**Four-wheel-drive robot car chassis for schools**

**Who and why**
- A regional education authority is tendering for robot cars for its technology classes.
- Pupils add their own battery, controller, sensors and servos. Schools need a rolling base that survives lessons and can be repaired on site.
- Volume: 3,000 a year.

**Performance**
- Payload 2 kg, battery and electronics included, centred, with its centre of mass up to 50 mm above the mounting surface.
- At least 0.4 m/s with payload on a level floor.
- Turns on the spot with payload; climbs 15° ramps.
- Reports travel and direction at every driven wheel in steps of 1 mm or less.

**Size and mass**
- Fits a storage tray 260 × 240 × 100 mm inside.
- At most 1.2 kg without payload.
- At least 25 mm clear under the body.

**Use**
- Dry classroom floors, carpet and short grass, not always flat.
- 40-minute lessons with frequent starts and turns.
- No sharp edges or corners.

**Must fit what schools own**
- Arduino Uno R3 (its four M3 holes).
- Standard servo: body 40 × 20 mm, M3 screws on 48 × 10 mm.
- Micro servo: body 23 × 12.4 mm.
- Servo disc horns: four M3 threads on a 14 mm circle.
- Two front lamps for 13 mm panel holes, beams near level.
- Spare wheels with a 12 mm hexagon drive and M4 centre screw.
- Motor supply 9 V, drivers of 5 A per motor; 5 V for sensors.

**Service**
- Wheels, motors and leads: one type each for all positions.
- Exchanged with hand tools, without soldering.

**Design reasoning**

**What the wheels must carry and push**

I assume 0.92 kg for the chassis. Its skids add 0.02 kg, under 1% of the loaded weight, and are left out of the loads. With 2 kg on top the weight is 2.92 × 9.81 = 28.6 N, or 7.2 N a wheel. On uneven ground a stiff chassis can stand on two diagonal wheels, with 14.3 N each. Rubber at a friction of 0.8 adds a side force of 11.4 N at the floor. These are the worst steady loads for shafts and brackets.

A 15° ramp asks for 28.6 × sin 15° = 7.4 N in all. Turning on the spot is harder, and it shapes the layout.

**Turning without a steering linkage**

Steered front wheels would scrub less, but they cannot turn the car on the spot. So the wheels are fixed, and the two sides run at different speeds.

The scrub falls with a short wheelbase and a wide track. With 96 mm and 201 mm, each wheel must push about 0.8 × 7.2 × 48 / 100.5 = 2.8 N, which is 0.12 N m at a radius of 43 mm. On two diagonal wheels it is 0.24 N m.

The tray would allow wheels of 100 mm. They need a wheelbase of about 110 mm, and the turning torque rises to 0.16 N m. The lowest part under the deck hangs about 14 mm below the axle, so 86 mm wheels already give the clearance. They leave 10 mm between front and rear tyres.

**Four motors in two lines**

One motor a side with a belt would save two motors. It would add pulleys, a tensioner and separately borne axles. I give each wheel its own gearmotor, with the wheel on its output shaft.

The motors lie crosswise, tail to tail. Gearbox, motor and encoder cap take 23 + 30.8 + 15.3 = 69.1 mm. With the gearbox faces 72 mm from the middle, 5.8 mm stays free between opposite caps.

The bought unit is a 25 mm gearmotor for 9 V with a 74.83:1 spur gearbox: 0.29 N m rated, 0.93 N m stalled, 150 rpm free. Rated torque covers the turn even on two wheels. At that torque the speed is 150 × (1 − 0.29 / 0.93) = 103 rpm, or 0.46 m/s.

**Counting at the fast end**

A four-pole magnet on the output shaft, read by two sensors, would give eight edges a turn, one every 34 mm. On the rotor's tail the same magnet gives 8 × 74.83 = 599 edges per wheel turn, or 0.45 mm. Two Hall latches 45° apart, a quarter of the magnetic period, also show direction. They sit on a small FR4 board soldered to the motor's tabs. A PP cap snaps over board and magnet.

**One plate that takes everything**

The deck is 5052-H32 aluminium, 200 × 156 × 2.5 mm. Acrylic of equal stiffness would be about 7 mm thick and a quarter heavier. Strength has ample margin: 10 N a side at 100.5 mm bends the middle section, which has 126 mm of metal left between its openings, to about 8 MPa, of the 160 MPa or so at which it yields.

The Uno lies between the two servo openings, about 4 mm from the micro servo's and 10 mm from the standard one's. Two crosses of holes take disc horns. The front edge is bent down 85° as a lip with two 13 mm lamp holes, so the lamps look 5° above level.

At 3,000 a year the deck is laser cut and bent once. A die for this many openings would also fix a pattern that schools may want changed. Tumbling takes off the burrs, and the corners have radii of 11 mm on the deck and 15 mm on the lip.

**Hanging the drives**

Each gearbox face is screwed to a 2 mm aluminium angle. The worst load bends it by 14.3 × 27.5 + 11.4 × 43 = 883 N mm. Across the three holes only 11 mm of width is left, so the stress is about 120 MPa, against a yield near 160 MPa. At 1.5 mm it would be 214 MPa.

Loose nuts would have to be held with a second tool, in the 8.4 mm between foot and gearbox at the screws. The foot therefore has four drawn, tapped collars 3.5 mm deep, and the screws go in from above. At 12,000 brackets a year a progressive die forms them.

**Skids at the corners**

With all mass as high as the payload's centre, the car balances on one axle at a pitch of atan(48 / 72.5) = 33.5°. The deck's bare rear edge would meet the floor only at about 72°, so a hard start could throw the car on its back.

Each corner therefore has a skid that reaches 122 mm from the middle and ends 29 mm above the floor. It touches at about 25°, and on a level floor the car falls back. On a 15° ramp the car balances at 33.5 − 15 = 18.5°, before the skid touches, so there it can stay on its skids. To go on over the skid, the floor would have to hold it with a friction of 74 / 129 = 0.57; PA6 slides on hard floors at about 0.3. At the foot of a 15° ramp the tip stays about 10 mm clear.

The skids are also the first to meet a wall. On a level floor the loaded car nears its free speed of 150 rpm, or 0.68 m/s, and brings 0.67 J. Two legs of moulded PA6 take up 0.36 J at 50 MPa, with a modulus of 1,500 MPa, which is enough up to 0.5 m/s if the motors no longer push. At full speed they would reach about 50 × √(0.67 / 0.36) = 68 MPa, as below. Two aluminium strips of 2 mm would take up 0.04 J and stay bent. All four skids are one part, and each is held by two deck screws in tapped bosses.

**From a 4 mm shaft to a hobby wheel**

A brass coupler turned from 12 mm hexagon bar gives the wheel drive that the schools' spares need. It is 30 mm long, which puts the tyre 6.9 mm outside the deck's edge. A coupler of 23 mm would let it rub.

The rim is injection moulded ABS with a hexagon socket behind a deep dish. The natural rubber tyre has 176 spikes for carpet and grass. A foam ring holds it up without air, and its beads are glued to the rim.

**Leads that survive a stall**

A stalled motor draws 4.5 A. A small 2 mm pitch connector rated at 2 A would overheat, so I take 2.5 mm pitch contacts rated at 6.5 A. All four leads are 250 mm long between plugs, and the driver plug passes the deck's 15 mm holes. Each lead is delivered coiled and tied to its motor.

**Assembly and repair**

1. Fit board, magnet and cap to the motor.
2. Add the bracket with two M3 × 5 screws. They enter 3 mm of the 4.5 mm gearbox face and stay out of the gears.
3. Clamp the coupler on the shaft's flat, plug in the lead and tie it.
4. Hold the drive under the deck and fit four M3 × 8 screws from above. Hold a skid under the corner and fit two more.
5. Tuck the foam into the tyre, push in the rim and glue the beads. Slide the wheel on its hexagon and fit the M4 screw.

The screws have nylon locking patches, because liquid locker cracks ABS. A motor is exchanged with its encoder board, so nobody solders at school. The rear motors sit half a turn round in their brackets; the pieces are the same.

**Check against the brief**

- Tray 260 × 240 × 100 mm: met, at 244 × 232 × 86 mm.
- Mass 1.2 kg: met by estimate, 0.94 kg without wheel bearings, fuses and wider skids; to be weighed with them.
- Clearance 25 mm: 29 mm under the skids and the tied leads on unloaded tyres; sag under payload to be tested.
- Payload 2 kg: missed. At 8 and 120 MPa the deck and brackets stay under their yield of about 160, but fatigue at the brackets' holes is still to be worked out. The output shaft won't last on uneven floors without a wheel bearing and is to be tested, as below.
- Speed 0.4 m/s: met, 0.46 m/s at rated torque.
- Turn on the spot: met for torque at a friction of 0.8, with 0.12 N m on a level floor and 0.24 N m on two wheels, against 0.29. Carpet and grass can hold the spikes harder; to be tested.
- Ramp 15°: met for thrust, 7.4 N against 27 N at rated torque. With all mass as high as the payload's centre, its line falls 31 mm from the middle, inside the 48 mm to the axle, at a steady speed; starts on the ramp must be gentle, as below. Grip on grass is to be tested.
- Travel steps of 1 mm: met, 0.45 mm.
- Board, servos, horns, lamps and wheel drive: met. The Uno has its four 3.2 mm holes. The servo openings are 42 × 21 mm, with M3 notches on 48 × 10 mm, and 25.5 × 13 mm. Horn holes lie on 14 mm circles, lamp holes are 13 mm, and the coupler is a 12 mm hexagon tapped M4.
- 9 V, 5 A drivers and 5 V sensors: met for voltage and current, 4.5 A at stall, provided that the driver ramps each reversal. An abrupt one draws nearly twice that, so the driver must limit its current to 5 A. Whether the schools' drivers do so, and have a socket for the 2 × 3 driver plug, is to be asked of the authority. Without that socket each lead needs an adapter.
- One type of wheel, motor and lead, hand tools, no soldering: met.
- No sharp edges: radiused and tumbled; to be inspected.
- Dry use and lesson duty: missed where a driver leaves a stalled motor on, as below. Otherwise torque is within rating; brush and bushing life to be tested.
- 3,000 a year: the processes suit it.

**Where it is weak**

- The overhung output shaft is the weakest place. Its clip groove leaves 3.2 mm. A loaded turn on a level floor gives 7.2 × 26 + 5.7 × 43 = 432 N mm, or 134 MPa. On two diagonal wheels it is 268 MPa, before the notch is counted. A notch factor of only 1.5 makes that 402 MPa, and C45 endures about 300 in rotation, so turns on uneven floors will crack the shaft. One 7 mm bushing takes the whole moment. This is the price of having no separate wheel bearings, and it needs an endurance test. Each coupler must run in a ball bearing held by its motor bracket, so that it stays in line with the gearbox and comes off with the drive, at some cost in mass; its room beside the tyre has to be worked out.
- There is no suspension, so the car can rock on uneven ground.
- A wall met at full speed loads the skids beyond 50 MPa. They can stay bent or crack, so the legs must widen from 12 mm to at least 12 × 0.67 / 0.36 = 22.3 mm. The motors' push comes on top and is still to be worked out. Then such crashes with full payload are to be tested.
- The short wheelbase leaves the deck's ends overhung. With 2 kg more than about 70 mm from the middle, the car tips onto its skids. With all mass taken as high as the payload's centre, 50 mm up, a push of about 28.6 × 48 / 115.5 = 12 N at the floor can tip it too, and the motors give 27 N at rated torque. The school's driver must ramp starts and stops. Pupils' programs won't always do so, and then the skids have to catch the car. Carpet and grass can hold a skid harder than a smooth floor, and a fast swing can carry the car on over it, so abrupt starts, stops and reversals with full payload are to be tested, on the ramp too.
- A stalled motor turns 9 × 4.5 = 40.5 W into heat. The school's driver must switch off a wheel whose pulses stop. In case it doesn't, each encoder board needs a self-resetting fuse that carries the 1.5 A of rated torque and trips at 3 A. A winding 100 °C warmer has 39% more resistance and draws only 4.5 / 1.39 = 3.2 A when stalled. How hot the motor gets first, and whether the fuse keeps to both limits beside it, has to be tested.
- The gearboxes aren't sealed against water or fine dust. Carpet lint and dust from grass belong in the endurance test.

**Cracked shafts, hot motors and bent skids**

The wheel bearings, fuses and wider skids are not yet in the model that follows. All three hold up its release.

design.py (build123d, millimetres) builds the pieces and their assembly, and ends with product, the parts list, where each made piece names the folder of its shop programs. Its other words: bodies: what moves as one, the first standing still; joins: how the copies of a body hold; joints: a tree, each at 0 in the pose drawn; flexible: thin and springy; couples: gears, screws, belts and cables; rolls: how it runs on the floor; cables: drawn only; order: each copy with the way it comes from, and how far; show: about six seconds of the product at work; along: threaded on before the wire is fixed; carries: the load of its use; yearly: how many are made in a year; spec: the ratings, loads, sizes and flows of such a product; drives: what moves each axis; tools: tool points with their payload. Part 1 of 2:

FILE: design.py
"""Four-wheel skid-steer chassis: one bent deck, four encoder gearmotors, four spiked wheels.

The lip is the front and faces -y, so the chassis' own left side is +x.
Pieces on an axle are built along z, which points outward from the gearbox face.
"""
from math import acos, asin, cos, degrees, dist, pi, radians, sin, sqrt, tan

from build123d import *


# ---- Layout
AXLE_Z = 43
WHEELBASE = 96
TRACK = 201
AXLE_DROP = 20  # from the deck's underside
MOTOR_FACE_X = 72

# ---- Deck
DECK_L, DECK_W, DECK_T, DECK_CORNER_R = 200, 156, 2.5, 11
DECK_Z = AXLE_Z + AXLE_DROP
LIP_W, LIP_L, LIP_CORNER_R, LIP_BEND_R, LIP_ANGLE = 109, 26.5, 15, 2.5, 85  # the length is from the end of the bend
LAMP_D, LAMP_PITCH, LAMP_DROP = 13, 61, 11
M3, M3_CLOSE, M3_CLEAR = 3, 3.2, 3.4  # ISO 273
FOOT_X, FOOT_PITCH = 57.5, (14, 16)  # the four screws of a bracket
SPARE_PITCH = (24.5, 30)  # holes for a larger bracket, round each foot
SKID_X, SKID_SCREWS = 67.5, (70, 90)  # the two screws of a skid, at both ends of the deck
ACCESSORY_D, MEDIUM_D, LARGE_D = 4, 8, 15
LARGE_AT = [(45, 0), (0, 76)]  # this and the next two lists are mirrored to -x
MEDIUM_AT = [(38, -48), (32.5, -72.5)]
ACCESSORY_AT = [(70, 10.5), (70, -10.5), (42.5, -16), (42.5, -79), (7, 57.5), (0, 62.5), (0, 52.5), (0, 26.5)]
HORN_AT, HORN_R = (10.5, 35.5), 7  # two crosses for a 25T disc servo horn (four M3 on 14), and one hole between them
UNO_AT = (-41.4, -66.1)  # corner of an Arduino Uno R3, whose four M3 holes follow
UNO_HOLES = [(13.97, 2.54), (15.24, 50.8), (66.04, 7.62), (66.04, 35.56)]
CONTROLLER_AT = [(-21.5, -15.5), (-19.5, -22.5), (-19.5, -50.5), (-21.5, -63.5),  # M3 holes for other boards
                 (21.5, -15.5), (24.5, -22.5), (24.5, -37.5), (12, -39), (21.5, -63.5)]
SLOT_W = 3.2
# x, y, length, angle; mirrored to -x
SLOTS = [(0, 90, 87, 0), (0, -90, 87, 0), (0, -46.5, 31, 0), (34, 32.5, 22, 90), (60, 0, 23, 90),
         (60.5, 82.5, 20, -45), (60.5, -82.5, 20, 45)]
# y, length, width, length over the screw notches, notch width, notch rows, depth of the notch for the servo's lead at +x
SERVO_BAYS = [(7.5, 42, 21, 48 + M3_CLOSE, M3_CLOSE, (-5, 5), 2.5),  # standard servo, 40 x 20 with M3 screws on 48 x 10
              (-77, 25.5, 13, 32.5, 2.5, (0,), 0)]  # micro servo (SG90, MG90S), 23 long and 11.8 to 12.4 wide

# ---- Motor bracket
BRACKET_T, BRACKET_W = 2, 25
BRACKET_BEND_R, FOOT_L, FOOT_CORNER_R = 2, 27.5, 2  # the foot's length is from the gearbox face
PILOT_D = 7.2  # takes the gearbox boss
COLLAR_D, COLLAR_H = M3 + BRACKET_T, 1.5  # drawn out of the foot and tapped for the deck screws

# ---- Skid; points as (y from the deck's middle, z from its underside)
SKID_BACK, SKID_BEND, SKID_TIP = [(64, 0), (64, -4)], [(96, -4), (99, 0)], [(118, -34), (123.5, -34)]
SKID_W, SKID_BEND_R, SKID_END_R, SKID_EDGE_R = 12, 4, 1.5, 1
SKID_BOSS_D, SKID_BOSS_H = 7, 6

# ---- Gearbox of the 25GA-370 gearmotor: 25 mm face, 7 mm boss, two M3 holes 17 apart, 4 mm D-shaft
GEARBOX_D, GEARBOX_L = 25, 23
FACE_PLATE_T, BACK_PLATE_T, SLEEVE_T, SLEEVE_LAP = 4.5, 3.5, 0.4, 1
BOSS_D, BOSS_H, MOUNT_PITCH = 7, 2.5, 17
SHAFT_D, SHAFT_L, FLAT_L, OVER_FLAT = 4, 12.5, 8, 3.5
RUNNING_PLAY, END_PLAY = 0.03, 0.05
CLIP_D, CLIP_T, CLIP_GROOVE_D = 6, 0.5, 3.2
POST_D, CASE_SCREW_D, CASE_SCREW_L, CAN_SCREW_L = 4, 2, 9, 5
MESHES = [(12, 22), (12, 20), (10, 22), (10, 22), (10, 22), (10, 23)]  # pinion and wheel, 74.83:1 in all
MODULE, PRESSURE_ANGLE, BACKLASH = 0.4, radians(20), 0.05
PINION_SHIFT, OUTPUT_SHIFT = 0.3, 0.25  # profile shifts
WHEEL_WIDTHS, PINION_W = (1.4, 1.6, 1.8, 2, 2.2), 2  # the wheels widen as the torque grows
GEAR_STEP, PIN_D, PIN_COLLAR_D, PIN_SEAT = 2.5, 1.5, 2.5, 2
GEAR_FLOOR = BACK_PLATE_T - GEARBOX_L
PIN_R = MODULE * sum(MESHES[0]) / 2
PIN_ANGLE = degrees(asin(MODULE * sum(MESHES[1]) / 4 / PIN_R))
PINS = [Vector(PIN_R, 0).rotate(Axis.Z, side * PIN_ANGLE) for side in (1, -1)]
SHAFTS = [Vector(), *(PINS[k % 2] for k in range(len(MESHES) - 1)), Vector()]  # rotor, five gears, output

# ---- 370 motor
CAN_D, CAN_L, CAN_T = 24.4, 30.8, 0.8
NOSE_D, ROTOR_BUSH_D, ROTOR_BUSH_L, ROTOR_SHAFT_D = 6.4, 5, 2.5, 2
MAGNET_T, MAGNET_L, MAGNET_ARC, AIR_GAP = 3.2, 18, 130, 0.3
STACK_L, STACK_Z, POLE_W, SHOE_T, SHOE_ARC = 14, -13, 2.6, 1, 100  # z from the can's front
COIL_W, COIL_FROM, COIL_TO, COIL_END = 6.6, 2.2, 5.9, 2
COMMUTATOR_D, COMMUTATOR_L, TAIL_L = 4.5, 4.5, 10
BELL_T, TAIL_BOSS_H = 2, 3
TAB_PITCH, TAB_W, TAB_T, TAB_H, BRUSH_DEPTH = 18.3, 2, 0.4, 5.6, 5.5
ROTOR_R = CAN_D / 2 - CAN_T - MAGNET_T - AIR_GAP

# ---- Encoder; z runs inward from the can's end, and x toward the socket
SOCKET_ANGLE = 15  # from the line of the mounting holes
BOARD_D, BOARD_T, BOARD_BORE, TAB_HOLE_D = 23, 1.6, 3, 2.2
BOARD_TOP = TAIL_BOSS_H + BOARD_T
TONGUE_W, TONGUE_X, TONGUE_R = 16, 14.5, 1  # carries the socket
DISC_D, DISC_T, DISC_BORE = 12, 2.5, 1.9  # flush with the shaft's end, it clears the socket and its pins
HALL_R, HALL_ANGLE = 5.5, 45
CAP_D, CAP_L = 26.2, 15.3
CAP_T, CAP_DRAFT, CAP_LEAD_IN, CAP_PLAY, WINDOW_PLAY = 1.3, 1, 0.3, 0.2, 0.3  # the cap's play is on the diameter
EAR_W, EAR_H, EAR_ROOT_R = 3, 0.6, 0.5  # two ears on the board latch in eyes of the cap
EYE_W, EYE_PLAY, RAMP_L, RAMP_ANGLE = 4, 0.2, 2.4, 20

# ---- Socket and plugs: Molex Nano-Fit, 2.5 mm pitch
WAYS, SOCKET_PITCH, SOCKET_W, SOCKET_L, SOCKET_H, SOCKET_WALL = 6, 2.5, 15.94, 8.46, 3.48, 0.5
SOCKET_PIN_X, SOCKET_PIN, SOCKET_PIN_L, SOCKET_HOLE_D = 4.9, 0.6, 3.1, 1.2  # the plug stays clear of the servo bays
PEG_X, PEG_D, PEG_HOLE_D = SOCKET_PIN_X + 7.18, 1.6, 1.7  # two pegs take the plug's pull
SOCKET_MOUTH_X, SOCKET_Z = SOCKET_PIN_X + 10.38, BOARD_TOP + SOCKET_H / 2
PLUG_IN, PLUG_OUT, PLUG_PLAY, PLUG_KEY, CAVITY = 7, 7, 0.05, 0.8, 1.8
BARB_L, BARB_H, LATCH_W, LATCH_T, LATCH_H, HOOK_L = 2, 0.7, 4, 0.8, 2.8, 1.5

# ---- Leads: all four are one part; as delivered, each is coiled round its free plug and tied to its motor
LEAD_L = 250  # between the plugs; the farthest motor needs 190 to reach a driver on the controller holes
# Colour and diameter of the cores on ways 1 to 6: motor +, ground, A, B, 5 V, motor -
CORES = [("red", 1.5), ("green", 1.2), ("yellow", 1.2), ("white", 1.2), ("blue", 1.2), ("black", 1.5)]
DRIVER_ROWS = 2  # so that the free plug passes the deck's large holes
CORE_PITCH, LEAD_BEND_R, HALF_TURNS, FAN_L, HANK_Z = 1.7, 4.5, 5, 12, -5  # x and z as for the encoder
HANK_RADII = [LEAD_BEND_R + k * CORE_PITCH / 2 for k in reversed(range(HALF_TURNS))]
HANK_X = (GEARBOX_D + CORE_PITCH) / 2 + 2 * HANK_RADII[0]  # the outermost turn
ELBOW_ANGLE = radians(45)  # the first bend, right behind the motor plug
ELBOW = (SOCKET_MOUTH_X + PLUG_OUT + LEAD_BEND_R * sin(ELBOW_ANGLE), SOCKET_Z - LEAD_BEND_R * (1 - cos(ELBOW_ANGLE)))
NECK_L = LEAD_BEND_R * ELBOW_ANGLE + dist(ELBOW, (HANK_X, HANK_Z))
HANK_L = (LEAD_L - NECK_L - FAN_L - pi * sum(HANK_RADII)) / HALF_TURNS  # each straight
FREE_PLUG_Z = HANK_Z - HANK_L + FAN_L + PLUG_OUT
TIE_W, TIE_T, TIE_HEAD = 2.5, 1, (3.5, 4.5, 4.5)

# ---- Coupler: 12 mm wheel hexagon
HEX_AF, COUPLER_L, COUPLER_Z = 12, 30, 4.2
COUPLER_CHAMFER, LEAD_IN = 1, 0.4
COUPLER_BORE_L, CLAMP_Z = SHAFT_L - COUPLER_Z, 4.3  # the shaft's end stops on the bore's shoulder
WHEEL_SCREW_D, WHEEL_SCREW_L, WHEEL_THREAD_L, TAP_DRILL_D = 4, 8, 9, 3.3
CLAMP_SCREW_D, CLAMP_SCREW_L = 3, 6
MOTOR_SCREW_L, DECK_SCREW_L = 5, 8

# ---- Rim; z from the wheel's middle plane, points as (radius, z)
WHEEL_Z = TRACK / 2 - MOTOR_FACE_X
RIM_R, RIM_HALF, BARREL_R, BORE_R = 30, 14.5, 26.5, 25
FLANGE_Z, BEAD_W, LAND_R, LAND_W = 12, 2, 28, 1.2  # bead grooves and the lands beside them
GROOVE_DRAFT, HEX_DRAFT = 2, 0.6
SOCKET_FLOOR = COUPLER_Z + COUPLER_L - WHEEL_Z
HUB_FLOOR_T, HEX_DEPTH, HEX_PLAY, HUB_R, WHEEL_HOLE_D = 2, 6, 0.2, 8.6, 4.3
SCREW_SEAT = SOCKET_FLOOR + HUB_FLOOR_T
HUB_FACE = [(4.6, SCREW_SEAT), (5.2, 9), (6, 9), (6.3, 7.6), (8.5, 6), (8.7, 3.2), (10, 3.2), (12, 7.5), (12.6, 7.5)]
DISH = [(20, 3.8), (23.1, 8), (BORE_R, 13)]
RIM_LIP = [(28.2, 13.3), (28.5, RIM_HALF)]
DISH_BACK = [(24.8, 6.4), (23.8, 6.4), (20.4, 2), (13.6, 5.4), (12.6, 5.4), (10.9, 1.7), (8.7, 1.7)]
WELL_R, BLEND_R = 1.5, 0.4
RIBS, RIB_W, RIB_DRAFT, RIB_TOP, RIB_FOOT, RIB_FROM, RIB_TO = 5, 0.95, 1, 7.3, 3, 5.8, 12.2

# ---- Tyre
TREAD_R, CROWN_R, SHOULDER_Z, SHOULDER_R = 40, 30, 16, 2.5
TYRE_T, BEAD_STRETCH = 2, 0.4  # the beads are moulded so much under the radius of their seats
BEAD_R = BARREL_R - BEAD_STRETCH
SEAM_W, SEAM_H = 0.5, 0.2  # raised seam round the middle of the tread
SPIKE_H, SPIKE_ROOT_D, SPIKE_TIP_D, SPIKE_SUNK = 3.2, 3.4, 1.1, 0.5  # the root lies under the curved tread
SPIKES_A_ROW, SPIKE_ROWS = 22, (-12.3, -9.6, -6.4, -3.5, 3.5, 6.4, 9.6, 12.3)  # neighbouring rows are staggered
SPIKE_PITCH = 360 / SPIKES_A_ROW
FOAM_T, FOAM_W = 10, 20

# ---- The four corners: side (x), end (y), turn of the motor in its bracket, direction of the clamp screw
CORNERS = {"front left": (1, -1, 0, 210), "front right": (-1, -1, 0, -30),
           "rear left": (1, 1, 180, 210), "rear right": (-1, 1, 180, -30)}

UP = (Align.CENTER, Align.CENTER, Align.MIN)
DOWN = (Align.CENTER, Align.CENTER, Align.MAX)


def both_sides(points):
    return sorted({(side * x, y) for x, y in points for side in (1, -1)})


def grid(centres, pitch):
    return [(x + i * pitch[0] / 2, y + j * pitch[1] / 2) for x, y in centres for i in (-1, 1) for j in (-1, 1)]


def ways(pitch, count=WAYS):
    return [(k - (count - 1) / 2) * pitch for k in range(count)]


FEET = both_sides([(FOOT_X, -WHEELBASE / 2), (FOOT_X, WHEELBASE / 2)])
HORN_HOLES = both_sides([(HORN_AT[0] + i * HORN_R, HORN_AT[1] + j * HORN_R) for i, j in ((1, 0), (0, 1), (-1, 0), (0, -1))]
                        + [HORN_AT, (0, HORN_AT[1] + HORN_R)])
DECK_HOLES = {
    M3_CLOSE: [(UNO_AT[0] + x, UNO_AT[1] + y) for x, y in UNO_HOLES] + CONTROLLER_AT + HORN_HOLES,
    M3_CLEAR: grid(FEET, FOOT_PITCH) + both_sides([(SKID_X, end * y) for y in SKID_SCREWS for end in (1, -1)]),
    ACCESSORY_D: both_sides(ACCESSORY_AT) + grid(FEET, SPARE_PITCH),
    MEDIUM_D: both_sides(MEDIUM_AT),
    LARGE_D: both_sides(LARGE_AT),
}
DECK_SLOTS = SLOTS + [(-x, y, length, -angle) for x, y, length, angle in SLOTS if x]
FOOT_HOLES = grid([(MOTOR_FACE_X - FOOT_X, 0)], FOOT_PITCH)  # inward from the gearbox face, and across
SOCKET_PINS = [(SOCKET_PIN_X, y) for y in reversed(ways(SOCKET_PITCH))]  # ways 1 to 6
PEGS = [(PEG_X, y) for _, y in (SOCKET_PINS[0], SOCKET_PINS[-1])]


# ======== Made pieces

def deck_openings():
    """Every hole, slot and servo bay in the deck's top."""
    with BuildSketch() as openings:
        for d, places in DECK_HOLES.items():
            with Locations(*places):
                Circle(d / 2)
        for x, y, length, angle in DECK_SLOTS:
            with Locations((x, y)):
                SlotOverall(length, SLOT_W, rotation=angle)
        for y, length, width, over_notches, notch_w, rows, lead_notch in SERVO_BAYS:
            with Locations((0, y)):
                Rectangle(length, width)
                if lead_notch:
                    Rectangle(length / 2 + lead_notch, rows[-1] - rows[0], align=(Align.MIN, Align.CENTER))
            with Locations(*[(0, y + row) for row in rows]):
                SlotOverall(over_notches, notch_w)
    return openings.sketch


def make_deck():
    """Perforated plate with its lip bent down; the origin is the middle of the underside."""
    bend = Axis((0, -DECK_L / 2, -LIP_BEND_R), (1, 0, 0))
    lip_plane = Plane(Pos(bend.position) * Rot(LIP_ANGLE, 0, 0) * Pos(0, 0, LIP_BEND_R))
    with BuildPart() as deck:
        with BuildSketch():
            RectangleRounded(DECK_W, DECK_L, DECK_CORNER_R)
        extrude(amount=DECK_T)
        extrude(deck_openings(), amount=DECK_T, mode=Mode.SUBTRACT)
        with BuildSketch(Plane.XZ.offset(DECK_L / 2)):
            Rectangle(LIP_W, DECK_T, align=(Align.CENTER, Align.MIN))
        revolve(axis=bend, revolution_arc=LIP_ANGLE)
        with BuildSketch(lip_plane) as lip:
            Rectangle(LIP_W, LIP_L, align=(Align.CENTER, Align.MAX))
            fillet(lip.vertices().group_by(Axis.Y)[0], LIP_CORNER_R)
            with Locations(*both_sides([(LAMP_PITCH / 2, -LAMP_DROP)])):
                Circle(LAMP_D / 2, mode=Mode.SUBTRACT)
        extrude(amount=DECK_T)
    return deck.part


def make_motor_bracket():
    """Angle with a round end; the gearbox bears on z = 0, and the foot with its four tapped collars lies toward +y."""
    outer_r = BRACKET_BEND_R + BRACKET_T
    bend_y = AXLE_DROP - outer_r
    foot_plane, collars = Plane.XZ.offset(-AXLE_DROP), [(across, -inward) for inward, across in FOOT_HOLES]
    with BuildPart() as bracket:
        with BuildSketch():
            Circle(BRACKET_W / 2)
            Rectangle(BRACKET_W, bend_y, align=(Align.CENTER, Align.MIN))
            Circle(PILOT_D / 2, mode=Mode.SUBTRACT)
            with GridLocations(MOUNT_PITCH, 0, 2, 1):
                Circle(M3_CLEAR / 2, mode=Mode.SUBTRACT)
        extrude(amount=BRACKET_T)
        with BuildSketch(Plane.YZ):
            with Locations((bend_y, -BRACKET_BEND_R)):
                Circle(outer_r)
                Circle(BRACKET_BEND_R, mode=Mode.SUBTRACT)
                Rectangle(outer_r, outer_r, align=(Align.MIN, Align.MIN), mode=Mode.INTERSECT)
        extrude(amount=BRACKET_W / 2, both=True)
        with BuildSketch(foot_plane) as foot:
            with Locations((0, -BRACKET_BEND_R)):
                Rectangle(BRACKET_W, FOOT_L - BRACKET_BEND_R, align=(Align.CENTER, Align.MAX))
            fillet(foot.vertices().group_by(Axis.Y)[0], FOOT_CORNER_R)
        extrude(amount=BRACKET_T)
        with Locations(foot_plane), Locations(*collars):
            Cylinder(COLLAR_D / 2, BRACKET_T + COLLAR_H, align=UP)
            Cylinder(M3 / 2, BRACKET_T + COLLAR_H, align=UP, mode=Mode.SUBTRACT)
            Cone(M3 / 2 + LEAD_IN, M3 / 2, LEAD_IN, align=UP, mode=Mode.SUBTRACT)
    return bracket.part


def make_skid():
    """Foot with two tapped bosses, and a springy leg toward +y that stops the car from going over; its draft isn't drawn"""
    with BuildPart() as skid:
        with BuildSketch(Plane.YZ.offset(-SKID_W / 2)) as profile:
            Polygon(*SKID_BACK, SKID_BEND[0], *SKID_TIP, SKID_BEND[1], align=None)
            blend(profile, SKID_BEND, SKID_BEND_R)
            blend(profile, SKID_BACK + SKID_TIP, SKID_END_R)
        extrude(amount=SKID_W)
        sides = skid.edges().group_by(Axis.X)
        fillet(sides[0] + sides[-1], SKID_EDGE_R)
        with Locations(*[(0, y, 0) for y in SKID_SCREWS]):
            Cylinder(SKID_BOSS_D / 2, SKID_BOSS_H, align=DOWN)
            Cylinder(M3 / 2, SKID_BOSS_H, align=DOWN, mode=Mode.SUBTRACT)
    return skid.part


def make_coupler():
    """Hexagon bar: bored for the motor shaft at z = 0, tapped M4 at the wheel end, tapped M3 through the +y flat."""
    corner_r, bore_r, thread_r = HEX_AF / sqrt(3), SHAFT_D / 2, WHEEL_SCREW_D / 2
    face_r, thread_z = corner_r - COUPLER_CHAMFER, COUPLER_L - WHEEL_THREAD_L
    with BuildPart() as coupler:
        with BuildSketch(Plane.XZ):
            Polygon((bore_r + LEAD_IN, 0), (face_r, 0), (face_r + 2 * COUPLER_CHAMFER, 2 * COUPLER_CHAMFER),
                    (face_r + 2 * COUPLER_CHAMFER, COUPLER_L - 2 * COUPLER_CHAMFER), (face_r, COUPLER_L),
                    (thread_r + LEAD_IN, COUPLER_L), (thread_r, COUPLER_L - LEAD_IN), (thread_r, thread_z),
                    (TAP_DRILL_D / 2, thread_z), (TAP_DRILL_D / 2, COUPLER_BORE_L), (bore_r, COUPLER_BORE_L),
                    (bore_r, LEAD_IN), align=None)
        revolve(axis=Axis.Z)
        with BuildSketch():
            RegularPolygon(corner_r, 6)
        extrude(amount=COUPLER_L, mode=Mode.INTERSECT)
        with BuildSketch(Plane.XZ):
            with Locations((0, CLAMP_Z)):
                Circle(CLAMP_SCREW_D / 2)
        extrude(amount=-HEX_AF, mode=Mode.SUBTRACT)
    return coupler.part


def rim_seat():
    """The rim's outside from the outer flange to the inner one: two bead grooves and three lands."""
    bead_z = FLANGE_Z - BEAD_W
    flange, land = ((r - BARREL_R) * tan(radians(GROOVE_DRAFT)) for r in (RIM_R, LAND_R))
    half = [(RIM_R, RIM_HALF), (RIM_R, FLANGE_Z + flange), (BARREL_R, FLANGE_Z), (BARREL_R, bead_z),
            (LAND_R, bead_z - land), (LAND_R, bead_z - LAND_W + land), (BARREL_R, bead_z - LAND_W),
            (BARREL_R, LAND_W / 2), (LAND_R, LAND_W / 2 - land)]
    return half + [(r, -z) for r, z in reversed(half)]


def blend(sketch, points, radius):
    """Rounds the corners of the sketch at these points."""
    fillet([v for v in sketch.vertices() if any((Vector(v) - Vector(p)).length < 0.001 for p in points)], radius)


def rim_hollow():
    """What is open on the rim's inner side: the room behind the dish, and the hexagon socket with its lead-in."""
    hub_end = SOCKET_FLOOR - HEX_DEPTH
    with BuildPart() as hollow:
        with BuildSketch(Plane.XZ) as room:
            Polygon((0, -RIM_HALF), (BORE_R, -RIM_HALF), *DISH_BACK, (HUB_R, hub_end), (0, hub_end), align=None)
            blend(room, DISH_BACK, BLEND_R)
        revolve(axis=Axis.Z)
        for z, wider in ((hub_end, LEAD_IN), (hub_end + LEAD_IN, HEX_DEPTH * tan(radians(HEX_DRAFT))), (SOCKET_FLOOR, 0)):
            with BuildSketch(Plane.XY.offset(z)):
                RegularPolygon((HEX_AF + HEX_PLAY) / 2 + wider, 6, major_radius=False, rotation=30)
        loft(ruled=True)
    return hollow.part


def make_rim():
    """Deep dish with a ribbed hub; a 12 mm hexagon socket opens to the inner side."""
    rib_root = RIB_W / 2 + (RIB_TOP - RIB_FOOT) * tan(radians(RIB_DRAFT))
    hollow = rim_hollow()
    with BuildPart() as rim:
        with BuildSketch(Plane.XZ) as section:
            with BuildLine():
                Polyline(DISH[-1], *RIM_LIP, *rim_seat(), (0, -RIM_HALF), (0, SCREW_SEAT), *HUB_FACE, DISH[0])
                ThreePointArc(*DISH)
            make_face()
            blend(section, [DISH[0], DISH[-1]], WELL_R)
            blend(section, RIM_LIP + HUB_FACE + [p for p in rim_seat() if p[0] == BARREL_R], BLEND_R)
        revolve(axis=Axis.Z)
        for k in range(RIBS):
            with BuildSketch(Plane.YZ.rotated((0, 0, (k + 0.5) * 360 / RIBS)).offset(RIB_FROM)):
                Polygon((-rib_root, RIB_FOOT), (rib_root, RIB_FOOT), (RIB_W / 2, RIB_TOP), (-RIB_W / 2, RIB_TOP), align=None)
            extrude(amount=RIB_TO - RIB_FROM)
        add(hollow, mode=Mode.SUBTRACT)
        Hole(WHEEL_HOLE_D / 2)
    return rim.part


def on_crown(z, height=0):
    """The point that stands so high over the tread, on the normal through the tread at z."""
    lean = asin(z / CROWN_R)
    return TREAD_R - CROWN_R + (CROWN_R + height) * cos(lean), (CROWN_R + height) * sin(lean)


def carcass(wall, shoulder_z, bead):
    """Section of the tyre, so far under its outside; bead runs from the sidewall to the inner edge."""
    with BuildSketch() as section:
        with BuildLine():
            crown = Spline(*[on_crown(z, -wall) for z in (-shoulder_z, 0, shoulder_z)])
            Polyline(crown @ 1, *bead, *[(r, -z) for r, z in reversed(bead)], crown @ 0)
        make_face()
        rows = section.vertices().group_by(Axis.Y)
        fillet(rows[0] + rows[-1], SHOULDER_R - wall / 2)
    return section.sketch


def tyre_room():
    """Section of the tyre's hollow, from the axis out."""
    bead_z = FLANGE_Z - BEAD_W
    return carcass(TYRE_T, SHOULDER_Z - TYRE_T, [(RIM_R + 1, bead_z), (0, bead_z)])


def tyre_skin():
    """Section of the tyre without its hollow."""
    with BuildSketch() as skin:
        add(carcass(0, SHOULDER_Z, [(RIM_R, RIM_HALF), (RIM_R, FLANGE_Z), (BEAD_R, FLANGE_Z)]))
        with Locations((TREAD_R, 0)):
            Rectangle(2 * SEAM_H, SEAM_W)
    return skin.sketch


def spikes():
    """All spikes, each square to the tread."""
    with BuildPart() as spike:
        with Locations((0, 0, -SPIKE_SUNK)):
            Cone(SPIKE_ROOT_D / 2, SPIKE_TIP_D / 2, SPIKE_H + SPIKE_SUNK, align=UP)
    return [Rot(0, 0, (k + (-1) ** row / 4) * SPIKE_PITCH) * Pos(on_crown(z)[0], 0, z) * Rot(0, degrees(acos(z / CROWN_R)), 0)
            * spike.part for row, z in enumerate(SPIKE_ROWS) for k in range(SPIKES_A_ROW)]


def make_tyre():
    """Hollow carcass with two beads, a seam round its middle, and eight staggered rows of spikes."""
    studs = spikes()
    with BuildPart() as tyre:
        with BuildSketch(Plane.XZ):
            add(tyre_skin())
            add(tyre_room(), mode=Mode.SUBTRACT)
        revolve(axis=Axis.Z)
        add(studs)
    return tyre.part


def make_tyre_insert():
    """Foam strip rolled to a ring; its butt joint isn't drawn"""
    with BuildPart() as insert:
        Cylinder(LAND_R + FOAM_T, FOAM_W)
        Cylinder(LAND_R, FOAM_W, mode=Mode.SUBTRACT)
    return insert.part


def board_outline():
    """A disc with a tongue under the socket, and two ears for the cap."""
    with BuildSketch() as outline:
        Circle(BOARD_D / 2)
        Rectangle(TONGUE_X, TONGUE_W, align=(Align.MIN, Align.CENTER))
        fillet([v for v in outline.vertices() if abs(abs(v.Y) - TONGUE_W / 2) < 0.01], TONGUE_R)
        Rectangle(EAR_W, BOARD_D + 2 * EAR_H)
        fillet([v for v in outline.vertices() if abs(abs(v.X) - EAR_W / 2) < 0.01 and abs(v.Y) < BOARD_D / 2], EAR_ROOT_R)
    return outline.sketch


def make_encoder_board():
    """Carries two Hall latches and the socket, and is soldered on the motor's tabs"""
    with BuildPart() as board:
        with BuildSketch():
            add(board_outline())
            Circle(BOARD_BORE / 2, mode=Mode.SUBTRACT)
            with GridLocations(0, TAB_PITCH, 1, 2):
                Circle(TAB_HOLE_D / 2, mode=Mode.SUBTRACT)
            with Locations(*SOCKET_PINS):
                Circle(SOCKET_HOLE_D / 2, mode=Mode.SUBTRACT)
            with Locations(*PEGS):
                Circle(PEG_HOLE_D / 2, mode=Mode.SUBTRACT)
        extrude(amount=BOARD_T)
    return board.part


def cap_bore(z):
    """Radius of the cap's drafted bore, which the board centres."""
    return (BOARD_D + CAP_PLAY) / 2 + (BOARD_TOP - z) * tan(radians(CAP_DRAFT))


def cap_eye():
    """Outline of the eyes for the board's ears, seen along y."""
    with BuildSketch(Plane.XZ) as eye:
        with Locations((0, BOARD_TOP - BOARD_T / 2)):
            Rectangle(EYE_W, BOARD_T + 2 * EYE_PLAY)
    return eye.sketch


def cap_body():
    """The cap's outer shape."""
    with BuildPart() as body:
        Cone(CAP_D / 2, CAP_D / 2 - CAP_L * tan(radians(CAP_DRAFT)), CAP_L, align=UP)
        fillet(body.edges().sort_by(Axis.Z)[-1], CAP_T)
    return body.part


def make_encoder_cap():
    """Covers magnet and board. Its notched wall spreads over the board's ears and latches as its mouth meets the can."""
    depth, eye = CAP_L - CAP_T, cap_eye()
    with BuildPart() as cap:
        add(cap_body())
        with BuildSketch(Plane.XZ) as room:
            Polygon((0, 0), (cap_bore(CAP_LEAD_IN) + CAP_LEAD_IN, 0), (cap_bore(CAP_LEAD_IN), CAP_LEAD_IN),
                    (cap_bore(depth), depth), (0, depth), align=None)
            blend(room, [(cap_bore(depth), depth)], CAP_T / 2)
        revolve(axis=Axis.Z, mode=Mode.SUBTRACT)
        with BuildSketch(Plane.YZ):  # notch for the socket and the plug's latch
            for width, over in ((SOCKET_W, WINDOW_PLAY), (LATCH_W, LATCH_H)):
                height = BOARD_TOP + SOCKET_H + over
                Trapezoid(width + 2 * (WINDOW_PLAY + height * tan(radians(CAP_DRAFT))), height, 90 - CAP_DRAFT,
                          align=(Align.CENTER, Align.MIN))
        extrude(amount=CAP_D, mode=Mode.SUBTRACT)
        with BuildSketch(Plane.YZ):  # ramps that lead the ears in
            Trapezoid(BOARD_D + 2 * (EAR_H + EYE_PLAY), RAMP_L, 90 - RAMP_ANGLE, align=(Align.CENTER, Align.MIN))
        extrude(amount=EYE_W / 2, both=True, mode=Mode.SUBTRACT)
        extrude(eye, amount=CAP_D, both=True, mode=Mode.SUBTRACT)
    return cap.part


# ======== Parts of the bought gearmotor; z = 0 is the gearbox face unless a part says otherwise

def gear_outline(teeth, shift):
    """Involute spur gear with a tooth on +x; each flank is one arc."""
    pitch_r = MODULE * teeth / 2
    base_r, tip_r, root_r = pitch_r * cos(PRESSURE_ANGLE), pitch_r + MODULE * (1 + shift), pitch_r - MODULE * (1.25 - shift)
    foot_r = max(base_r, root_r + MODULE / 4)

    def point(r, tooth, side):
        roll = acos(base_r / max(r, foot_r))
        half = ((pi / 2 + 2 * shift * tan(PRESSURE_ANGLE)) / teeth - BACKLASH / 4 / pitch_r
                + tan(PRESSURE_ANGLE) - PRESSURE_ANGLE - tan(roll) + roll)
        return Vector(r, 0).rotate(Axis.Z, degrees(2 * pi * tooth / teeth + side * half))

    flank = (foot_r, (foot_r + tip_r) / 2, tip_r)
    with BuildSketch() as gear:
        with BuildLine():
            for k in range(teeth):
                ThreePointArc(*[point(r, k, -1) for r in flank])
                Line(point(tip_r, k, -1), point(tip_r, k, 1))
                ThreePointArc(*[point(r, k, 1) for r in reversed(flank)])
                Polyline(point(foot_r, k, 1), point(root_r, k, 1), point(root_r, k + 1, -1), point(foot_r, k + 1, -1))
        make_face()
    return gear.sketch


def make_cluster_gear(stage):
    """The wheel of one mesh, with the pinion of the next on top; it stands on z = 0."""
    with BuildPart() as gear:
        extrude(gear_outline(MESHES[stage][1], -PINION_SHIFT), amount=WHEEL_WIDTHS[stage])
        extrude(gear_outline(MESHES[stage + 1][0], PINION_SHIFT), amount=2 * GEAR_STEP - END_PLAY)
        Cylinder((PIN_D + RUNNING_PLAY) / 2, 2 * GEAR_STEP, align=UP, mode=Mode.SUBTRACT)
    return gear.part


def make_motor_pinion():
    with BuildPart() as pinion:
        extrude(gear_outline(MESHES[0][0], PINION_SHIFT), amount=PINION_W)
        Cylinder((ROTOR_SHAFT_D - RUNNING_PLAY) / 2, PINION_W, align=UP, mode=Mode.SUBTRACT)
    return pinion.part


def make_output_shaft():
    """D-shaft with its gear and clip groove; the flat faces +x."""
    r, gear_z = (SHAFT_D - RUNNING_PLAY) / 2, -FACE_PLATE_T - GEAR_STEP
    with BuildPart() as shaft:
        with Locations((0, 0, gear_z)):
            Cylinder(r, SHAFT_L - gear_z, align=UP)
        chamfer(shaft.edges().sort_by(Axis.Z)[-1], LEAD_IN)
        extrude(Pos(0, 0, gear_z) * gear_outline(MESHES[-1][1], OUTPUT_SHIFT), amount=GEAR_STEP - END_PLAY)
        with BuildSketch(Plane.XY.offset(BOSS_H + END_PLAY)):
            Circle(SHAFT_D)
            Circle(CLIP_GROOVE_D / 2, mode=Mode.SUBTRACT)
        extrude(amount=CLIP_T, mode=Mode.SUBTRACT)
        with Locations((OVER_FLAT - SHAFT_D / 2, 0, SHAFT_L)):
            Box(SHAFT_D, SHAFT_D, FLAT_L, align=(Align.MIN, Align.CENTER, Align.MAX), mode=Mode.SUBTRACT)
    return shaft.part


def make_ring(outer_d, bore_d, length):
    """A bushing, sleeve or disc standing on z = 0."""
    with BuildPart() as ring:
        Cylinder(outer_d / 2, length, align=UP)
        Cylinder(bore_d / 2, length, align=UP, mode=Mode.SUBTRACT)
    return ring.part


def make_shaft_clip():
    with BuildPart() as clip:
        add(make_ring(CLIP_D, CLIP_GROOVE_D, CLIP_T))
        Box(CLIP_D, 0.8 * CLIP_GROOVE_D, CLIP_T, align=(Align.MIN, Align.CENTER, Align.MIN), mode=Mode.SUBTRACT)
    return clip.part


def make_case_screw(length):
    """Countersunk M2 screw with a cross recess; the top of its head is at z = 0."""
    r = CASE_SCREW_D / 2
    with BuildPart() as screw:
        Cone(r, 2 * r, r, align=DOWN)
        Cylinder(r, length, align=DOWN)
        for angle in (0, 90):
            Box(2 * r, r / 2, 0.8 * r, rotation=(0, 0, angle), align=DOWN, mode=Mode.SUBTRACT)
    return screw.part


def make_face_plate():
    with BuildPart() as plate:
        Cylinder(GEARBOX_D / 2, FACE_PLATE_T - SLEEVE_LAP, align=DOWN)
        chamfer(plate.edges().filter_by(GeomType.CIRCLE), SLEEVE_T / 2)
        Cylinder(GEARBOX_D / 2 - SLEEVE_T, FACE_PLATE_T, align=DOWN)
        Hole(BOSS_D / 2)
        with GridLocations(MOUNT_PITCH, 0, 2, 1):
            Hole(M3 / 2)
        with GridLocations(0, MOUNT_PITCH, 1, 2):
            CounterSinkHole(CASE_SCREW_D / 2, CASE_SCREW_D, counter_sink_angle=90)
        with Locations(*[pin - Vector(0, 0, FACE_PLATE_T) for pin in PINS]):
            Cylinder(PIN_D / 2, PIN_SEAT, align=UP, mode=Mode.SUBTRACT)
    return plate.part


def make_back_plate():
    """Plate with two spacer posts; the motor bears on z = 0."""
    post_top = GEARBOX_L - FACE_PLATE_T
    with BuildPart() as plate:
        Cylinder(GEARBOX_D / 2, BACK_PLATE_T - SLEEVE_LAP, align=UP)
        chamfer(plate.edges().filter_by(GeomType.CIRCLE), SLEEVE_T / 2)
        Cylinder(GEARBOX_D / 2 - SLEEVE_T, BACK_PLATE_T, align=UP)
        with GridLocations(0, MOUNT_PITCH, 1, 2):
            Cylinder(POST_D / 2, post_top, align=UP)
            with Locations((0, 0, post_top)):
                Cylinder(CASE_SCREW_D / 2, CASE_SCREW_L, align=DOWN, mode=Mode.SUBTRACT)
        Hole(NOSE_D / 2)
        with Locations(*both_sides([(MOUNT_PITCH / 2, 0)])), Locations((0, 0, BACK_PLATE_T)):
            CounterSinkHole(CASE_SCREW_D / 2, CASE_SCREW_D, counter_sink_angle=90)
        with Locations(*[pin + Vector(0, 0, BACK_PLATE_T) for pin in PINS]):
            Cylinder(PIN_D / 2, PIN_SEAT, align=DOWN, mode=Mode.SUBTRACT)
    return plate.part


def make_gear_pin(collars):
    """Fixed pin between the plates, from the back plate's inner face; collars locate a short stack of gears."""
    room = GEARBOX_L - FACE_PLATE_T - BACK_PLATE_T
    with BuildPart() as pin:
        with Locations((0, 0, -PIN_SEAT)):
            Cylinder(PIN_D / 2, room + 2 * PIN_SEAT, align=UP)
        if collars:
            with Locations((0, 0, 0), (0, 0, room - GEAR_STEP)):
                Cylinder(PIN_COLLAR_D / 2, GEAR_STEP, align=UP)
    return pin.part


def make_motor_can():
    """Drawn steel can with a nose for the front bushing; its front is at z = 0."""
    with BuildPart() as can:
        Cylinder(CAN_D / 2, CAN_L, align=DOWN)
        fillet(can.edges().sort_by(Axis.Z)[-1], CAN_T)
        Cylinder(NOSE_D / 2, ROTOR_BUSH_L - CAN_T, align=UP)
        with Locations((0, 0, -CAN_T)):
            Cylinder(CAN_D / 2 - CAN_T, CAN_L, align=DOWN, mode=Mode.SUBTRACT)
        Hole(ROTOR_BUSH_D / 2)
        with PolarLocations(MOUNT_PITCH / 2, 2, start_angle=-SOCKET_ANGLE):
            Hole(CASE_SCREW_D / 2, CAN_T)
    return can.part


def make_field_magnet():
    with BuildPart() as magnet:
        with BuildSketch(Plane.XZ):
            with Locations((CAN_D / 2 - CAN_T - MAGNET_T / 2, 0)):
                Rectangle(MAGNET_T, MAGNET_L)
        revolve(axis=Axis.Z, revolution_arc=MAGNET_ARC)
    return magnet.part


def make_armature():
    """Shaft with its three-pole lamination stack; z = 0 is the can's front."""
    shaft_r = (ROTOR_SHAFT_D - RUNNING_PLAY) / 2
    with BuildPart() as armature:
        with BuildSketch(Plane.XY.offset(STACK_Z)):
            Circle(ROTOR_R)
            Circle(ROTOR_R - SHOE_T, mode=Mode.SUBTRACT)
            with PolarLocations(ROTOR_R, 3, start_angle=60):
                Rectangle(3 * SHOE_T, ROTOR_R * radians(120 - SHOE_ARC), mode=Mode.SUBTRACT)
            with PolarLocations(0, 3):
                Rectangle(ROTOR_R - SHOE_T / 2, POLE_W, align=(Align.MIN, Align.CENTER))
            Circle(COIL_FROM)
        extrude(amount=STACK_L / 2, both=True)
        with Locations((0, 0, -CAN_L - TAIL_L)):
            Cylinder(shaft_r, TAIL_L + CAN_L + BACK_PLATE_T + PINION_W, align=UP)
        chamfer(armature.edges().sort_by(Axis.Z)[0], LEAD_IN)
        with Locations((0, 0, -CAN_T - END_PLAY)):  # thrust collar
            Cylinder(ROTOR_SHAFT_D, PINION_W, align=DOWN)
    return armature.part


def make_commutator():
    with BuildPart() as commutator:
        add(make_ring(COMMUTATOR_D, ROTOR_SHAFT_D - RUNNING_PLAY, COMMUTATOR_L))
        with PolarLocations(COMMUTATOR_D / 2, 3):
            Box(2 * TAB_T, TAB_T, COMMUTATOR_L, align=UP, mode=Mode.SUBTRACT)
    return commutator.part


def make_coil():
    """The winding on one pole, which points along +x."""
    with BuildPart() as coil:
        with BuildSketch(Plane.YZ.offset(COIL_FROM)):
            RectangleRounded(COIL_W, STACK_L + 2 * COIL_END, COIL_END)
            Rectangle(POLE_W, STACK_L, mode=Mode.SUBTRACT)
        extrude(amount=COIL_TO - COIL_FROM)
    return coil.part


def make_end_bell():
    """Closes the can at z = 0; the encoder board lies on its boss."""
    with BuildPart() as bell:
        Cylinder(CAN_D / 2 - CAN_T, BELL_T, align=DOWN)
        Cylinder(NOSE_D / 2, TAIL_BOSS_H, align=UP)
        Hole(ROTOR_BUSH_D / 2)
        with GridLocations(0, TAB_PITCH, 1, 2):
            Box(TAB_W, TAB_T, 2 * BELL_T, mode=Mode.SUBTRACT)
    return bell.part


def make_brush():
    """Solder tab, leaf and brush in one, in the end bell's frame; the leaf's preload isn't drawn"""
    with BuildPart() as brush:
        with Locations((0, TAB_PITCH / 2, -BRUSH_DEPTH)):
            Box(TAB_W, TAB_T, BRUSH_DEPTH + TAB_H, align=UP)
        with BuildSketch(Plane.XY.offset(-BRUSH_DEPTH)):
            Rectangle(TAB_W, TAB_PITCH / 2, align=(Align.CENTER, Align.MIN))
            Circle((COMMUTATOR_D + RUNNING_PLAY) / 2, mode=Mode.SUBTRACT)
        extrude(amount=TAB_W)
    return brush.part


# ======== Other bought parts

def cavities(rows):
    """(y, z) of ways 1 to 6 in a plug of so many rows, whose latch is at +z."""
    return [(y, z) for y in reversed(ways(SOCKET_PITCH, WAYS // rows)) for z in ways(SOCKET_PITCH, rows)]


def plug_size(rows):
    return SOCKET_W - (WAYS - WAYS // rows) * SOCKET_PITCH, SOCKET_H + (rows - 1) * SOCKET_PITCH


def plug_nose(rows, play):
    """Section of a plug's nose; two cut corners key it."""
    with BuildSketch() as nose:
        Rectangle(*[size - 2 * SOCKET_WALL - play for size in plug_size(rows)])
        chamfer(nose.vertices().group_by(Axis.Y)[0], PLUG_KEY)
    return nose.sketch


def make_encoder_socket():
    """Right-angle header on the board's top (z = 0), with a barb on its roof for the plug's latch."""
    mouth = Plane.YZ.shift_origin((0, 0, SOCKET_H / 2)).offset(SOCKET_MOUTH_X)
    with BuildPart() as socket:
        with BuildSketch(mouth):
            Rectangle(SOCKET_W, SOCKET_H)
        extrude(amount=-SOCKET_L)
        with BuildSketch(Plane.XZ):
            with Locations((SOCKET_MOUTH_X, SOCKET_H)):
                Polygon((0, 0), (-BARB_L, BARB_H), (-BARB_L, 0), align=None)
        extrude(amount=LATCH_W / 2, both=True)
        with Locations(*SOCKET_PINS), Locations((0, 0, SOCKET_H / 2)):
            Box(SOCKET_PIN, SOCKET_PIN, SOCKET_H / 2 + SOCKET_PIN_L, align=DOWN)
            with Locations((-SOCKET_PIN / 2, 0)):
                Box(SOCKET_L / 2, SOCKET_PIN, SOCKET_PIN, align=(Align.MIN, Align.CENTER, Align.CENTER))
        with Locations(*PEGS):
            Cylinder(PEG_D / 2, BOARD_T, align=DOWN)
        extrude(mouth * plug_nose(1, 0), amount=-PLUG_IN, mode=Mode.SUBTRACT)
    return socket.part


def make_plug(rows):
    """Keyed, latching plug; it goes in along -x until its body meets x = 0. Its crimp contacts aren't drawn"""
    width, height = plug_size(rows)
    catch_x, arm_z, root_x = -BARB_L - PLUG_PLAY, BARB_H + PLUG_PLAY, PLUG_OUT / 2
    with BuildPart() as plug:
        Box(PLUG_OUT, width, height, align=(Align.MIN, Align.CENTER, Align.CENTER))
        extrude(Plane.YZ * plug_nose(rows, PLUG_PLAY), amount=-PLUG_IN)
        with BuildSketch(Plane.XZ):  # the latch rocks on its root when a thumb presses its tail
            with Locations((0, height / 2)):
                Polygon((root_x - LATCH_T, 0), (root_x, 0), (root_x, arm_z), (PLUG_OUT, LATCH_H - LATCH_T), (PLUG_OUT, LATCH_H),
                        (root_x, arm_z + LATCH_T), (catch_x - HOOK_L, arm_z + LATCH_T), (catch_x - HOOK_L, arm_z),
                        (catch_x, PLUG_PLAY), (catch_x, arm_z), (root_x - LATCH_T, arm_z), align=None)
        extrude(amount=LATCH_W / 2, both=True)
        for x, size, depth in ((PLUG_OUT, CAVITY, -PLUG_OUT / 2), (-PLUG_IN, SOCKET_PIN, PLUG_IN / 2)):
            with BuildSketch(Plane.YZ.offset(x)):
                with Locations(*cavities(rows)):
                    Rectangle(size, size)
            extrude(amount=depth, mode=Mode.SUBTRACT)
    return plug.part


def tie_loop(grow):
    """Outline drawn taut round the motor's can and the coiled lead, and so much outside them."""
    can_r, corner_r, corner = CAN_D / 2 + grow, CORE_PITCH / 2 + grow, Vector(HANK_X, ways(CORE_PITCH)[-1])
    normal = corner.normalized().rotate(Axis.Z, degrees(acos((can_r - corner_r) / corner.length)))
    with BuildSketch() as loop:
        with BuildLine():
            back = RadiusArc((-can_r, 0), normal * can_r, can_r)
            side = Line(back @ 1, corner + normal * corner_r)
            bend = RadiusArc(side @ 1, corner + Vector(corner_r, 0), corner_r)
            Line(bend @ 1, (HANK_X + corner_r, 0))
            mirror(about=Plane.XZ)
        make_face()
    return loop.sketch


def make_lead_tie():
    """Cable tie, pulled tight and cut off at its head."""
    with BuildPart() as tie:
        extrude(tie_loop(TIE_T), amount=TIE_W / 2, both=True)
        extrude(tie_loop(0), amount=TIE_W / 2, both=True, mode=Mode.SUBTRACT)
        with Locations((HANK_X + CORE_PITCH / 2, 0)):
            Box(*TIE_HEAD, align=(Align.MIN, Align.CENTER, Align.CENTER))
    return tie.part


def make_screw(d, length, head_d, head_h, head_r, key=None):
    """Head on z = 0, shank down; key is the hexagon socket's width, or None for a cross recess."""
    with BuildPart() as screw:
        Cylinder(head_d / 2, head_h, align=UP)
        fillet(screw.edges().sort_by(Axis.Z)[-1], head_r)
        Cylinder(d / 2, length, align=DOWN)
        chamfer(screw.edges().sort_by(Axis.Z)[0], 0.12 * d)
        with BuildSketch(Plane.XY.offset(head_h)):
            if key:
                RegularPolygon(key / 2, 6, major_radius=False)
            else:
                Rectangle(d, d / 4)
                Rectangle(d / 4, d)
        extrude(amount=-0.55 * head_h, mode=Mode.SUBTRACT)
    return screw.part


# ======== Places

def axle(corner):
    """At the gearbox face: z outward, y up."""
    side, end = CORNERS[corner][:2]
    return Plane((side * MOTOR_FACE_X, end * WHEELBASE / 2, AXLE_Z), x_dir=(0, side, 0), z_dir=(side, 0, 0)).location


def gearbox(corner):
    return axle(corner) * Rot(0, 0, CORNERS[corner][2])


def motor(corner):
    return gearbox(corner) * Location((0, 0, -GEARBOX_L), (0, 0, SOCKET_ANGLE))


def tail(corner):
    return motor(corner) * Location((0, 0, -CAN_L), (180, 0, 0))


def plug_seat(corner):
    return tail(corner) * Pos(SOCKET_MOUTH_X, 0, SOCKET_Z)


def output(corner):
    return axle(corner) * Rot(0, 0, CORNERS[corner][3])


def clamp_seat(corner):
    return output(corner) * Location((OVER_FLAT - SHAFT_D / 2 + CLAMP_SCREW_L, 0, COUPLER_Z + CLAMP_Z), (0, 90, 0))


def gear(corner, stage):
    """Place of the shaft that drives this mesh, turned so that its pinion stands in the next wheel's teeth."""
    turn = CORNERS[corner][3] - CORNERS[corner][2]
    for k in reversed(range(stage, len(MESHES))):
        pinion, wheel = MESHES[k]
        line = -(SHAFTS[k + 1] - SHAFTS[k]).get_signed_angle(Vector(1, 0), Vector(0, 0, 1))
        turn = line + 180 / pinion - (turn - line - 180) * wheel / pinion
    height = GEAR_FLOOR + END_PLAY / 2 + max(stage - 1, 0) * GEAR_STEP
    return gearbox(corner) * Location(SHAFTS[stage] + Vector(0, 0, height), (0, 0, turn % 360))


def rotor(corner):
    return gear(corner, 0) * Pos(0, 0, -BACK_PLATE_T - END_PLAY / 2)


def skid_seat(corner):
    side, end = CORNERS[corner][:2]
    return Pos(side * SKID_X, 0, DECK_Z) * Rot(0, 0, 90 - 90 * end)


def deck_screws(corner):
    """Four in the bracket's foot, then two in the skid."""
    side, end = CORNERS[corner][:2]
    return grid([(side * FOOT_X, end * WHEELBASE / 2)], FOOT_PITCH) + [(side * SKID_X, end * y) for y in SKID_SCREWS]


def free_plug(corner):
    """Inside the coiled lead, on its second turn, with the latch away from the motor."""
    x = HANK_X - 2 * HANK_RADII[0] + 1.5 * CORE_PITCH + plug_size(DRIVER_ROWS)[1] / 2
    return tail(corner) * Plane((x, 0, FREE_PLUG_Z), x_dir=(0, 0, -1), z_dir=(1, 0, 0)).location


def way_of(place, direction):
    return list(Plane(place).from_local_coords(Vector(direction)) - place.position)

def wire(corner, way):
    """Points and headings of one core, from its way in the motor plug to the same way in the free plug."""
    at, start, y = tail(corner), cavities(1)[way], ways(CORE_PITCH)[-1 - way]
    path = [(plug_seat(corner), (PLUG_OUT, *start), (1, 0, 0)),
            (at, (ELBOW[0], start[0], ELBOW[1]), (cos(ELBOW_ANGLE), 0, -sin(ELBOW_ANGLE))),
            (at, (HANK_X, y, HANK_Z), (0, 0, -1))]
    x = HANK_X
    for k, r in enumerate(HANK_RADII):
        run, z = (1, HANK_Z) if k % 2 else (-1, HANK_Z - HANK_L)
        path += [(at, (x, y, z), (0, 0, run)), (at, (x + run * r, y, z + run * r), (run, 0, 0)),
                 (at, (x + 2 * run * r, y, z), (0, 0, -run))]
        x += 2 * run * r
    path.append((free_plug(corner), (PLUG_OUT, *cavities(DRIVER_ROWS)[way]), (-1, 0, 0)))
    return [["chassis", list((place * Pos(point)).position), way_of(place, heading)] for place, point, heading in path]


if __name__ == "__main__":
    deck, bracket, skid, coupler = make_deck(), make_motor_bracket(), make_skid(), make_coupler()
    rim, tyre, insert = make_rim(), make_tyre(), make_tyre_insert()
    board, cap = make_encoder_board(), make_encoder_cap()
    face_plate, back_plate = make_face_plate(), make_back_plate()
    case_screw, can_screw = make_case_screw(CASE_SCREW_L), make_case_screw(CAN_SCREW_L)
    sleeve = make_ring(GEARBOX_D, GEARBOX_D - 2 * SLEEVE_T, GEARBOX_L - FACE_PLATE_T - BACK_PLATE_T + 2 * SLEEVE_LAP)
    output_bushing = make_ring(BOSS_D, SHAFT_D, FACE_PLATE_T + BOSS_H)
    output_shaft, shaft_clip = make_output_shaft(), make_shaft_clip()
    plain_pin, collar_pin = make_gear_pin(False), make_gear_pin(True)
    pinion, gears = make_motor_pinion(), [make_cluster_gear(stage) for stage in range(len(WHEEL_WIDTHS))]
    can, magnet, armature, coil = make_motor_can(), make_field_magnet(), make_armature(), make_coil()
    rotor_bushing = make_ring(ROTOR_BUSH_D, ROTOR_SHAFT_D, ROTOR_BUSH_L)
    commutator, bell, brush = make_commutator(), make_end_bell(), make_brush()
    disc = make_ring(DISC_D, DISC_BORE, DISC_T)
    socket, motor_plug, driver_plug, tie = make_encoder_socket(), make_plug(1), make_plug(DRIVER_ROWS), make_lead_tie()
    deck_screw = make_screw(M3, DECK_SCREW_L, 5.5, 3, 0.3, key=2.5)
    motor_screw = make_screw(M3, MOTOR_SCREW_L, 5.7, 1.65, 1.4, key=2)
    clamp_screw = make_screw(CLAMP_SCREW_D, CLAMP_SCREW_L, 5.6, 2.4, 1.2)
    wheel_screw = make_screw(WHEEL_SCREW_D, WHEEL_SCREW_L, 7, 4, 0.4, key=3)

    assembly = Compound(children=[
        Location((0, 0, DECK_Z)) * deck,  # Deck-1
        *[axle(c) * bracket for c in CORNERS],  # Motor bracket
        *[skid_seat(c) * skid for c in CORNERS],  # Skid
        *[Pos(*at, DECK_Z + DECK_T) * deck_screw for c in CORNERS for at in deck_screws(c)],  # Deck screw
        *[axle(c) * Pos(s * MOUNT_PITCH / 2, 0, BRACKET_T) * motor_screw for c in CORNERS for s in (1, -1)],  # Motor screw
        *[gearbox(c) * face_plate for c in CORNERS],  # Gearbox face plate
        *[gearbox(c) * Pos(0, 0, -GEARBOX_L) * back_plate for c in CORNERS],  # Gearbox back plate
        *[gearbox(c) * Pos(0, 0, GEAR_FLOOR - SLEEVE_LAP) * sleeve for c in CORNERS],  # Gearbox sleeve
        *[gearbox(c) * Pos(0, s * MOUNT_PITCH / 2) * case_screw for c in CORNERS for s in (1, -1)],  # Gearbox screw
        *[gearbox(c) * Pos(0, 0, -FACE_PLATE_T) * output_bushing for c in CORNERS],  # Output bushing
        *[gearbox(c) * Pos(PINS[0].X, PINS[0].Y, GEAR_FLOOR) * plain_pin for c in CORNERS],  # Plain gear pin
        *[gearbox(c) * Pos(PINS[1].X, PINS[1].Y, GEAR_FLOOR) * collar_pin for c in CORNERS],  # Collared gear pin
        *[gear(c, 0) * pinion for c in CORNERS],  # Motor pinion
        *[gear(c, 1) * gears[0] for c in CORNERS],  # First gear
        *[gear(c, 2) * gears[1] for c in CORNERS],  # Second gear
        *[gear(c, 3) * gears[2] for c in CORNERS],  # Third gear
        *[gear(c, 4) * gears[3] for c in CORNERS],  # Fourth gear
        *[gear(c, 5) * gears[4] for c in CORNERS],  # Fifth gear
        *[output(c) * output_shaft for c in CORNERS],  # Output shaft
        *[output(c) * Pos(0, 0, BOSS_H + END_PLAY) * shaft_clip for c in CORNERS],  # Shaft clip
        *[motor(c) * can for c in CORNERS],  # Motor can
        *[gearbox(c) * Pos(s * MOUNT_PITCH / 2, 0, GEAR_FLOOR) * can_screw for c in CORNERS for s in (1, -1)],  # Can screw
        *[motor(c) * Location((0, 0, STACK_Z), (0, 0, a - MAGNET_ARC / 2)) * magnet for c in CORNERS for a in (90, 270)],  # Field magnet
        *[at * rotor_bushing for c in CORNERS for at in (motor(c) * Pos(0, 0, -CAN_T), tail(c) * Pos(0, 0, -BELL_T))],  # Rotor bushing
        *[rotor(c) * armature for c in CORNERS],  # Armature
        *[rotor(c) * Location((0, 0, STACK_Z), (0, 0, a)) * coil for c in CORNERS for a in (0, 120, 240)],  # Coil
        *[rotor(c) * Pos(0, 0, BELL_T + END_PLAY - CAN_L) * commutator for c in CORNERS],  # Commutator
        *[tail(c) * bell for c in CORNERS],  # End bell
        *[tail(c) * Rot(0, 0, a) * brush for c in CORNERS for a in (0, 180)],  # Motor brush
        *[tail(c) * Pos(0, 0, TAIL_BOSS_H) * board for c in CORNERS],  # Encoder board
        *[tail(c) * Pos(0, 0, BOARD_TOP) * socket for c in CORNERS],  # Encoder socket
        *[tail(c) * Pos(0, 0, TAIL_L - DISC_T) * disc for c in CORNERS],  # Encoder magnet
        *[tail(c) * cap for c in CORNERS],  # Encoder cap
        *[plug_seat(c) * motor_plug for c in CORNERS],  # Motor plug
        *[free_plug(c) * driver_plug for c in CORNERS],  # Driver plug
        *[tail(c) * Pos(0, 0, FREE_PLUG_Z) * tie for c in CORNERS],  # Lead tie
        *[output(c) * Location((0, 0, COUPLER_Z), (0, 0, -90)) * coupler for c in CORNERS],  # Coupler
        *[clamp_seat(c) * clamp_screw for c in CORNERS],  # Clamp screw
        *[output(c) * Pos(0, 0, WHEEL_Z) * rim for c in CORNERS],  # Rim
        *[axle(c) * Pos(0, 0, WHEEL_Z) * insert for c in CORNERS],  # Tyre insert
        *[axle(c) * Location((0, 0, WHEEL_Z), (0, 0, SPIKE_PITCH / 4)) * tyre for c in CORNERS],  # Tyre
        *[output(c) * Pos(0, 0, WHEEL_Z + SCREW_SEAT) * wheel_screw for c in CORNERS],  # Wheel screw
    ])


# ======== Product

MOTOR_VOLTS, FREE_AMPS, STALL_AMPS = 9, 0.2, 4.5
RATED_NM, STALL_NM, FREE_RPM, PAYLOAD_KG = 0.29, 0.93, 150, 2
RATED_AMPS = FREE_AMPS + (STALL_AMPS - FREE_AMPS) * RATED_NM / STALL_NM
GEARMOTOR = f"25GA-370 gearmotor {MOTOR_VOLTS} V {RATED_AMPS:.2f} A with 75:1 spur gearbox and rear shaft"
GEARMOTOR_PARTS = {
    "Gearbox face plate": (1, "zinc", "zinc", 12), "Gearbox back plate": (1, "zinc", "zinc", 12),
    "Gearbox sleeve": (1, "steel", "steel", 4), "Gearbox screw": (2, "steel", "steel", 0.25),
    "Output bushing": (1, "sintered bronze", "bronze", 1.3), "Output shaft": (1, "steel C45", "steel", 2.8),
    "Shaft clip": (1, "spring steel", "blackened steel", 0.06),
    "Plain gear pin": (1, "steel", "steel", 0.3), "Collared gear pin": (1, "steel", "steel", 0.4),
    "Motor pinion": (1, "brass", "brass", 0.3), "First gear": (1, "brass", "brass", 1.1),
    "Second gear": (1, "brass", "brass", 0.9), "Third gear": (1, "steel", "steel", 1),
    "Fourth gear": (1, "steel", "steel", 1.1), "Fifth gear": (1, "steel", "steel", 1.2),
    "Motor can": (1, "steel", "zinc steel", 17), "Field magnet": (2, "ferrite", "dark grey paint", 6.3),
    "Rotor bushing": (2, "sintered bronze", "bronze", 0.3), "Armature": (1, "steel", "steel", 11),
    "Can screw": (2, "steel", "steel", 0.15), "Commutator": (1, "copper", "copper", 0.5),
    "Coil": (3, "copper", "copper", 2.3), "End bell": (1, "PA6", "black plastic", 1.3),
    "Motor brush": (2, "phosphor bronze", "bronze", 0.3),
}
PER_CORNER = {"Deck screw": 6, "Motor screw": 2, **{name: part[0] for name, part in GEARMOTOR_PARTS.items()}}
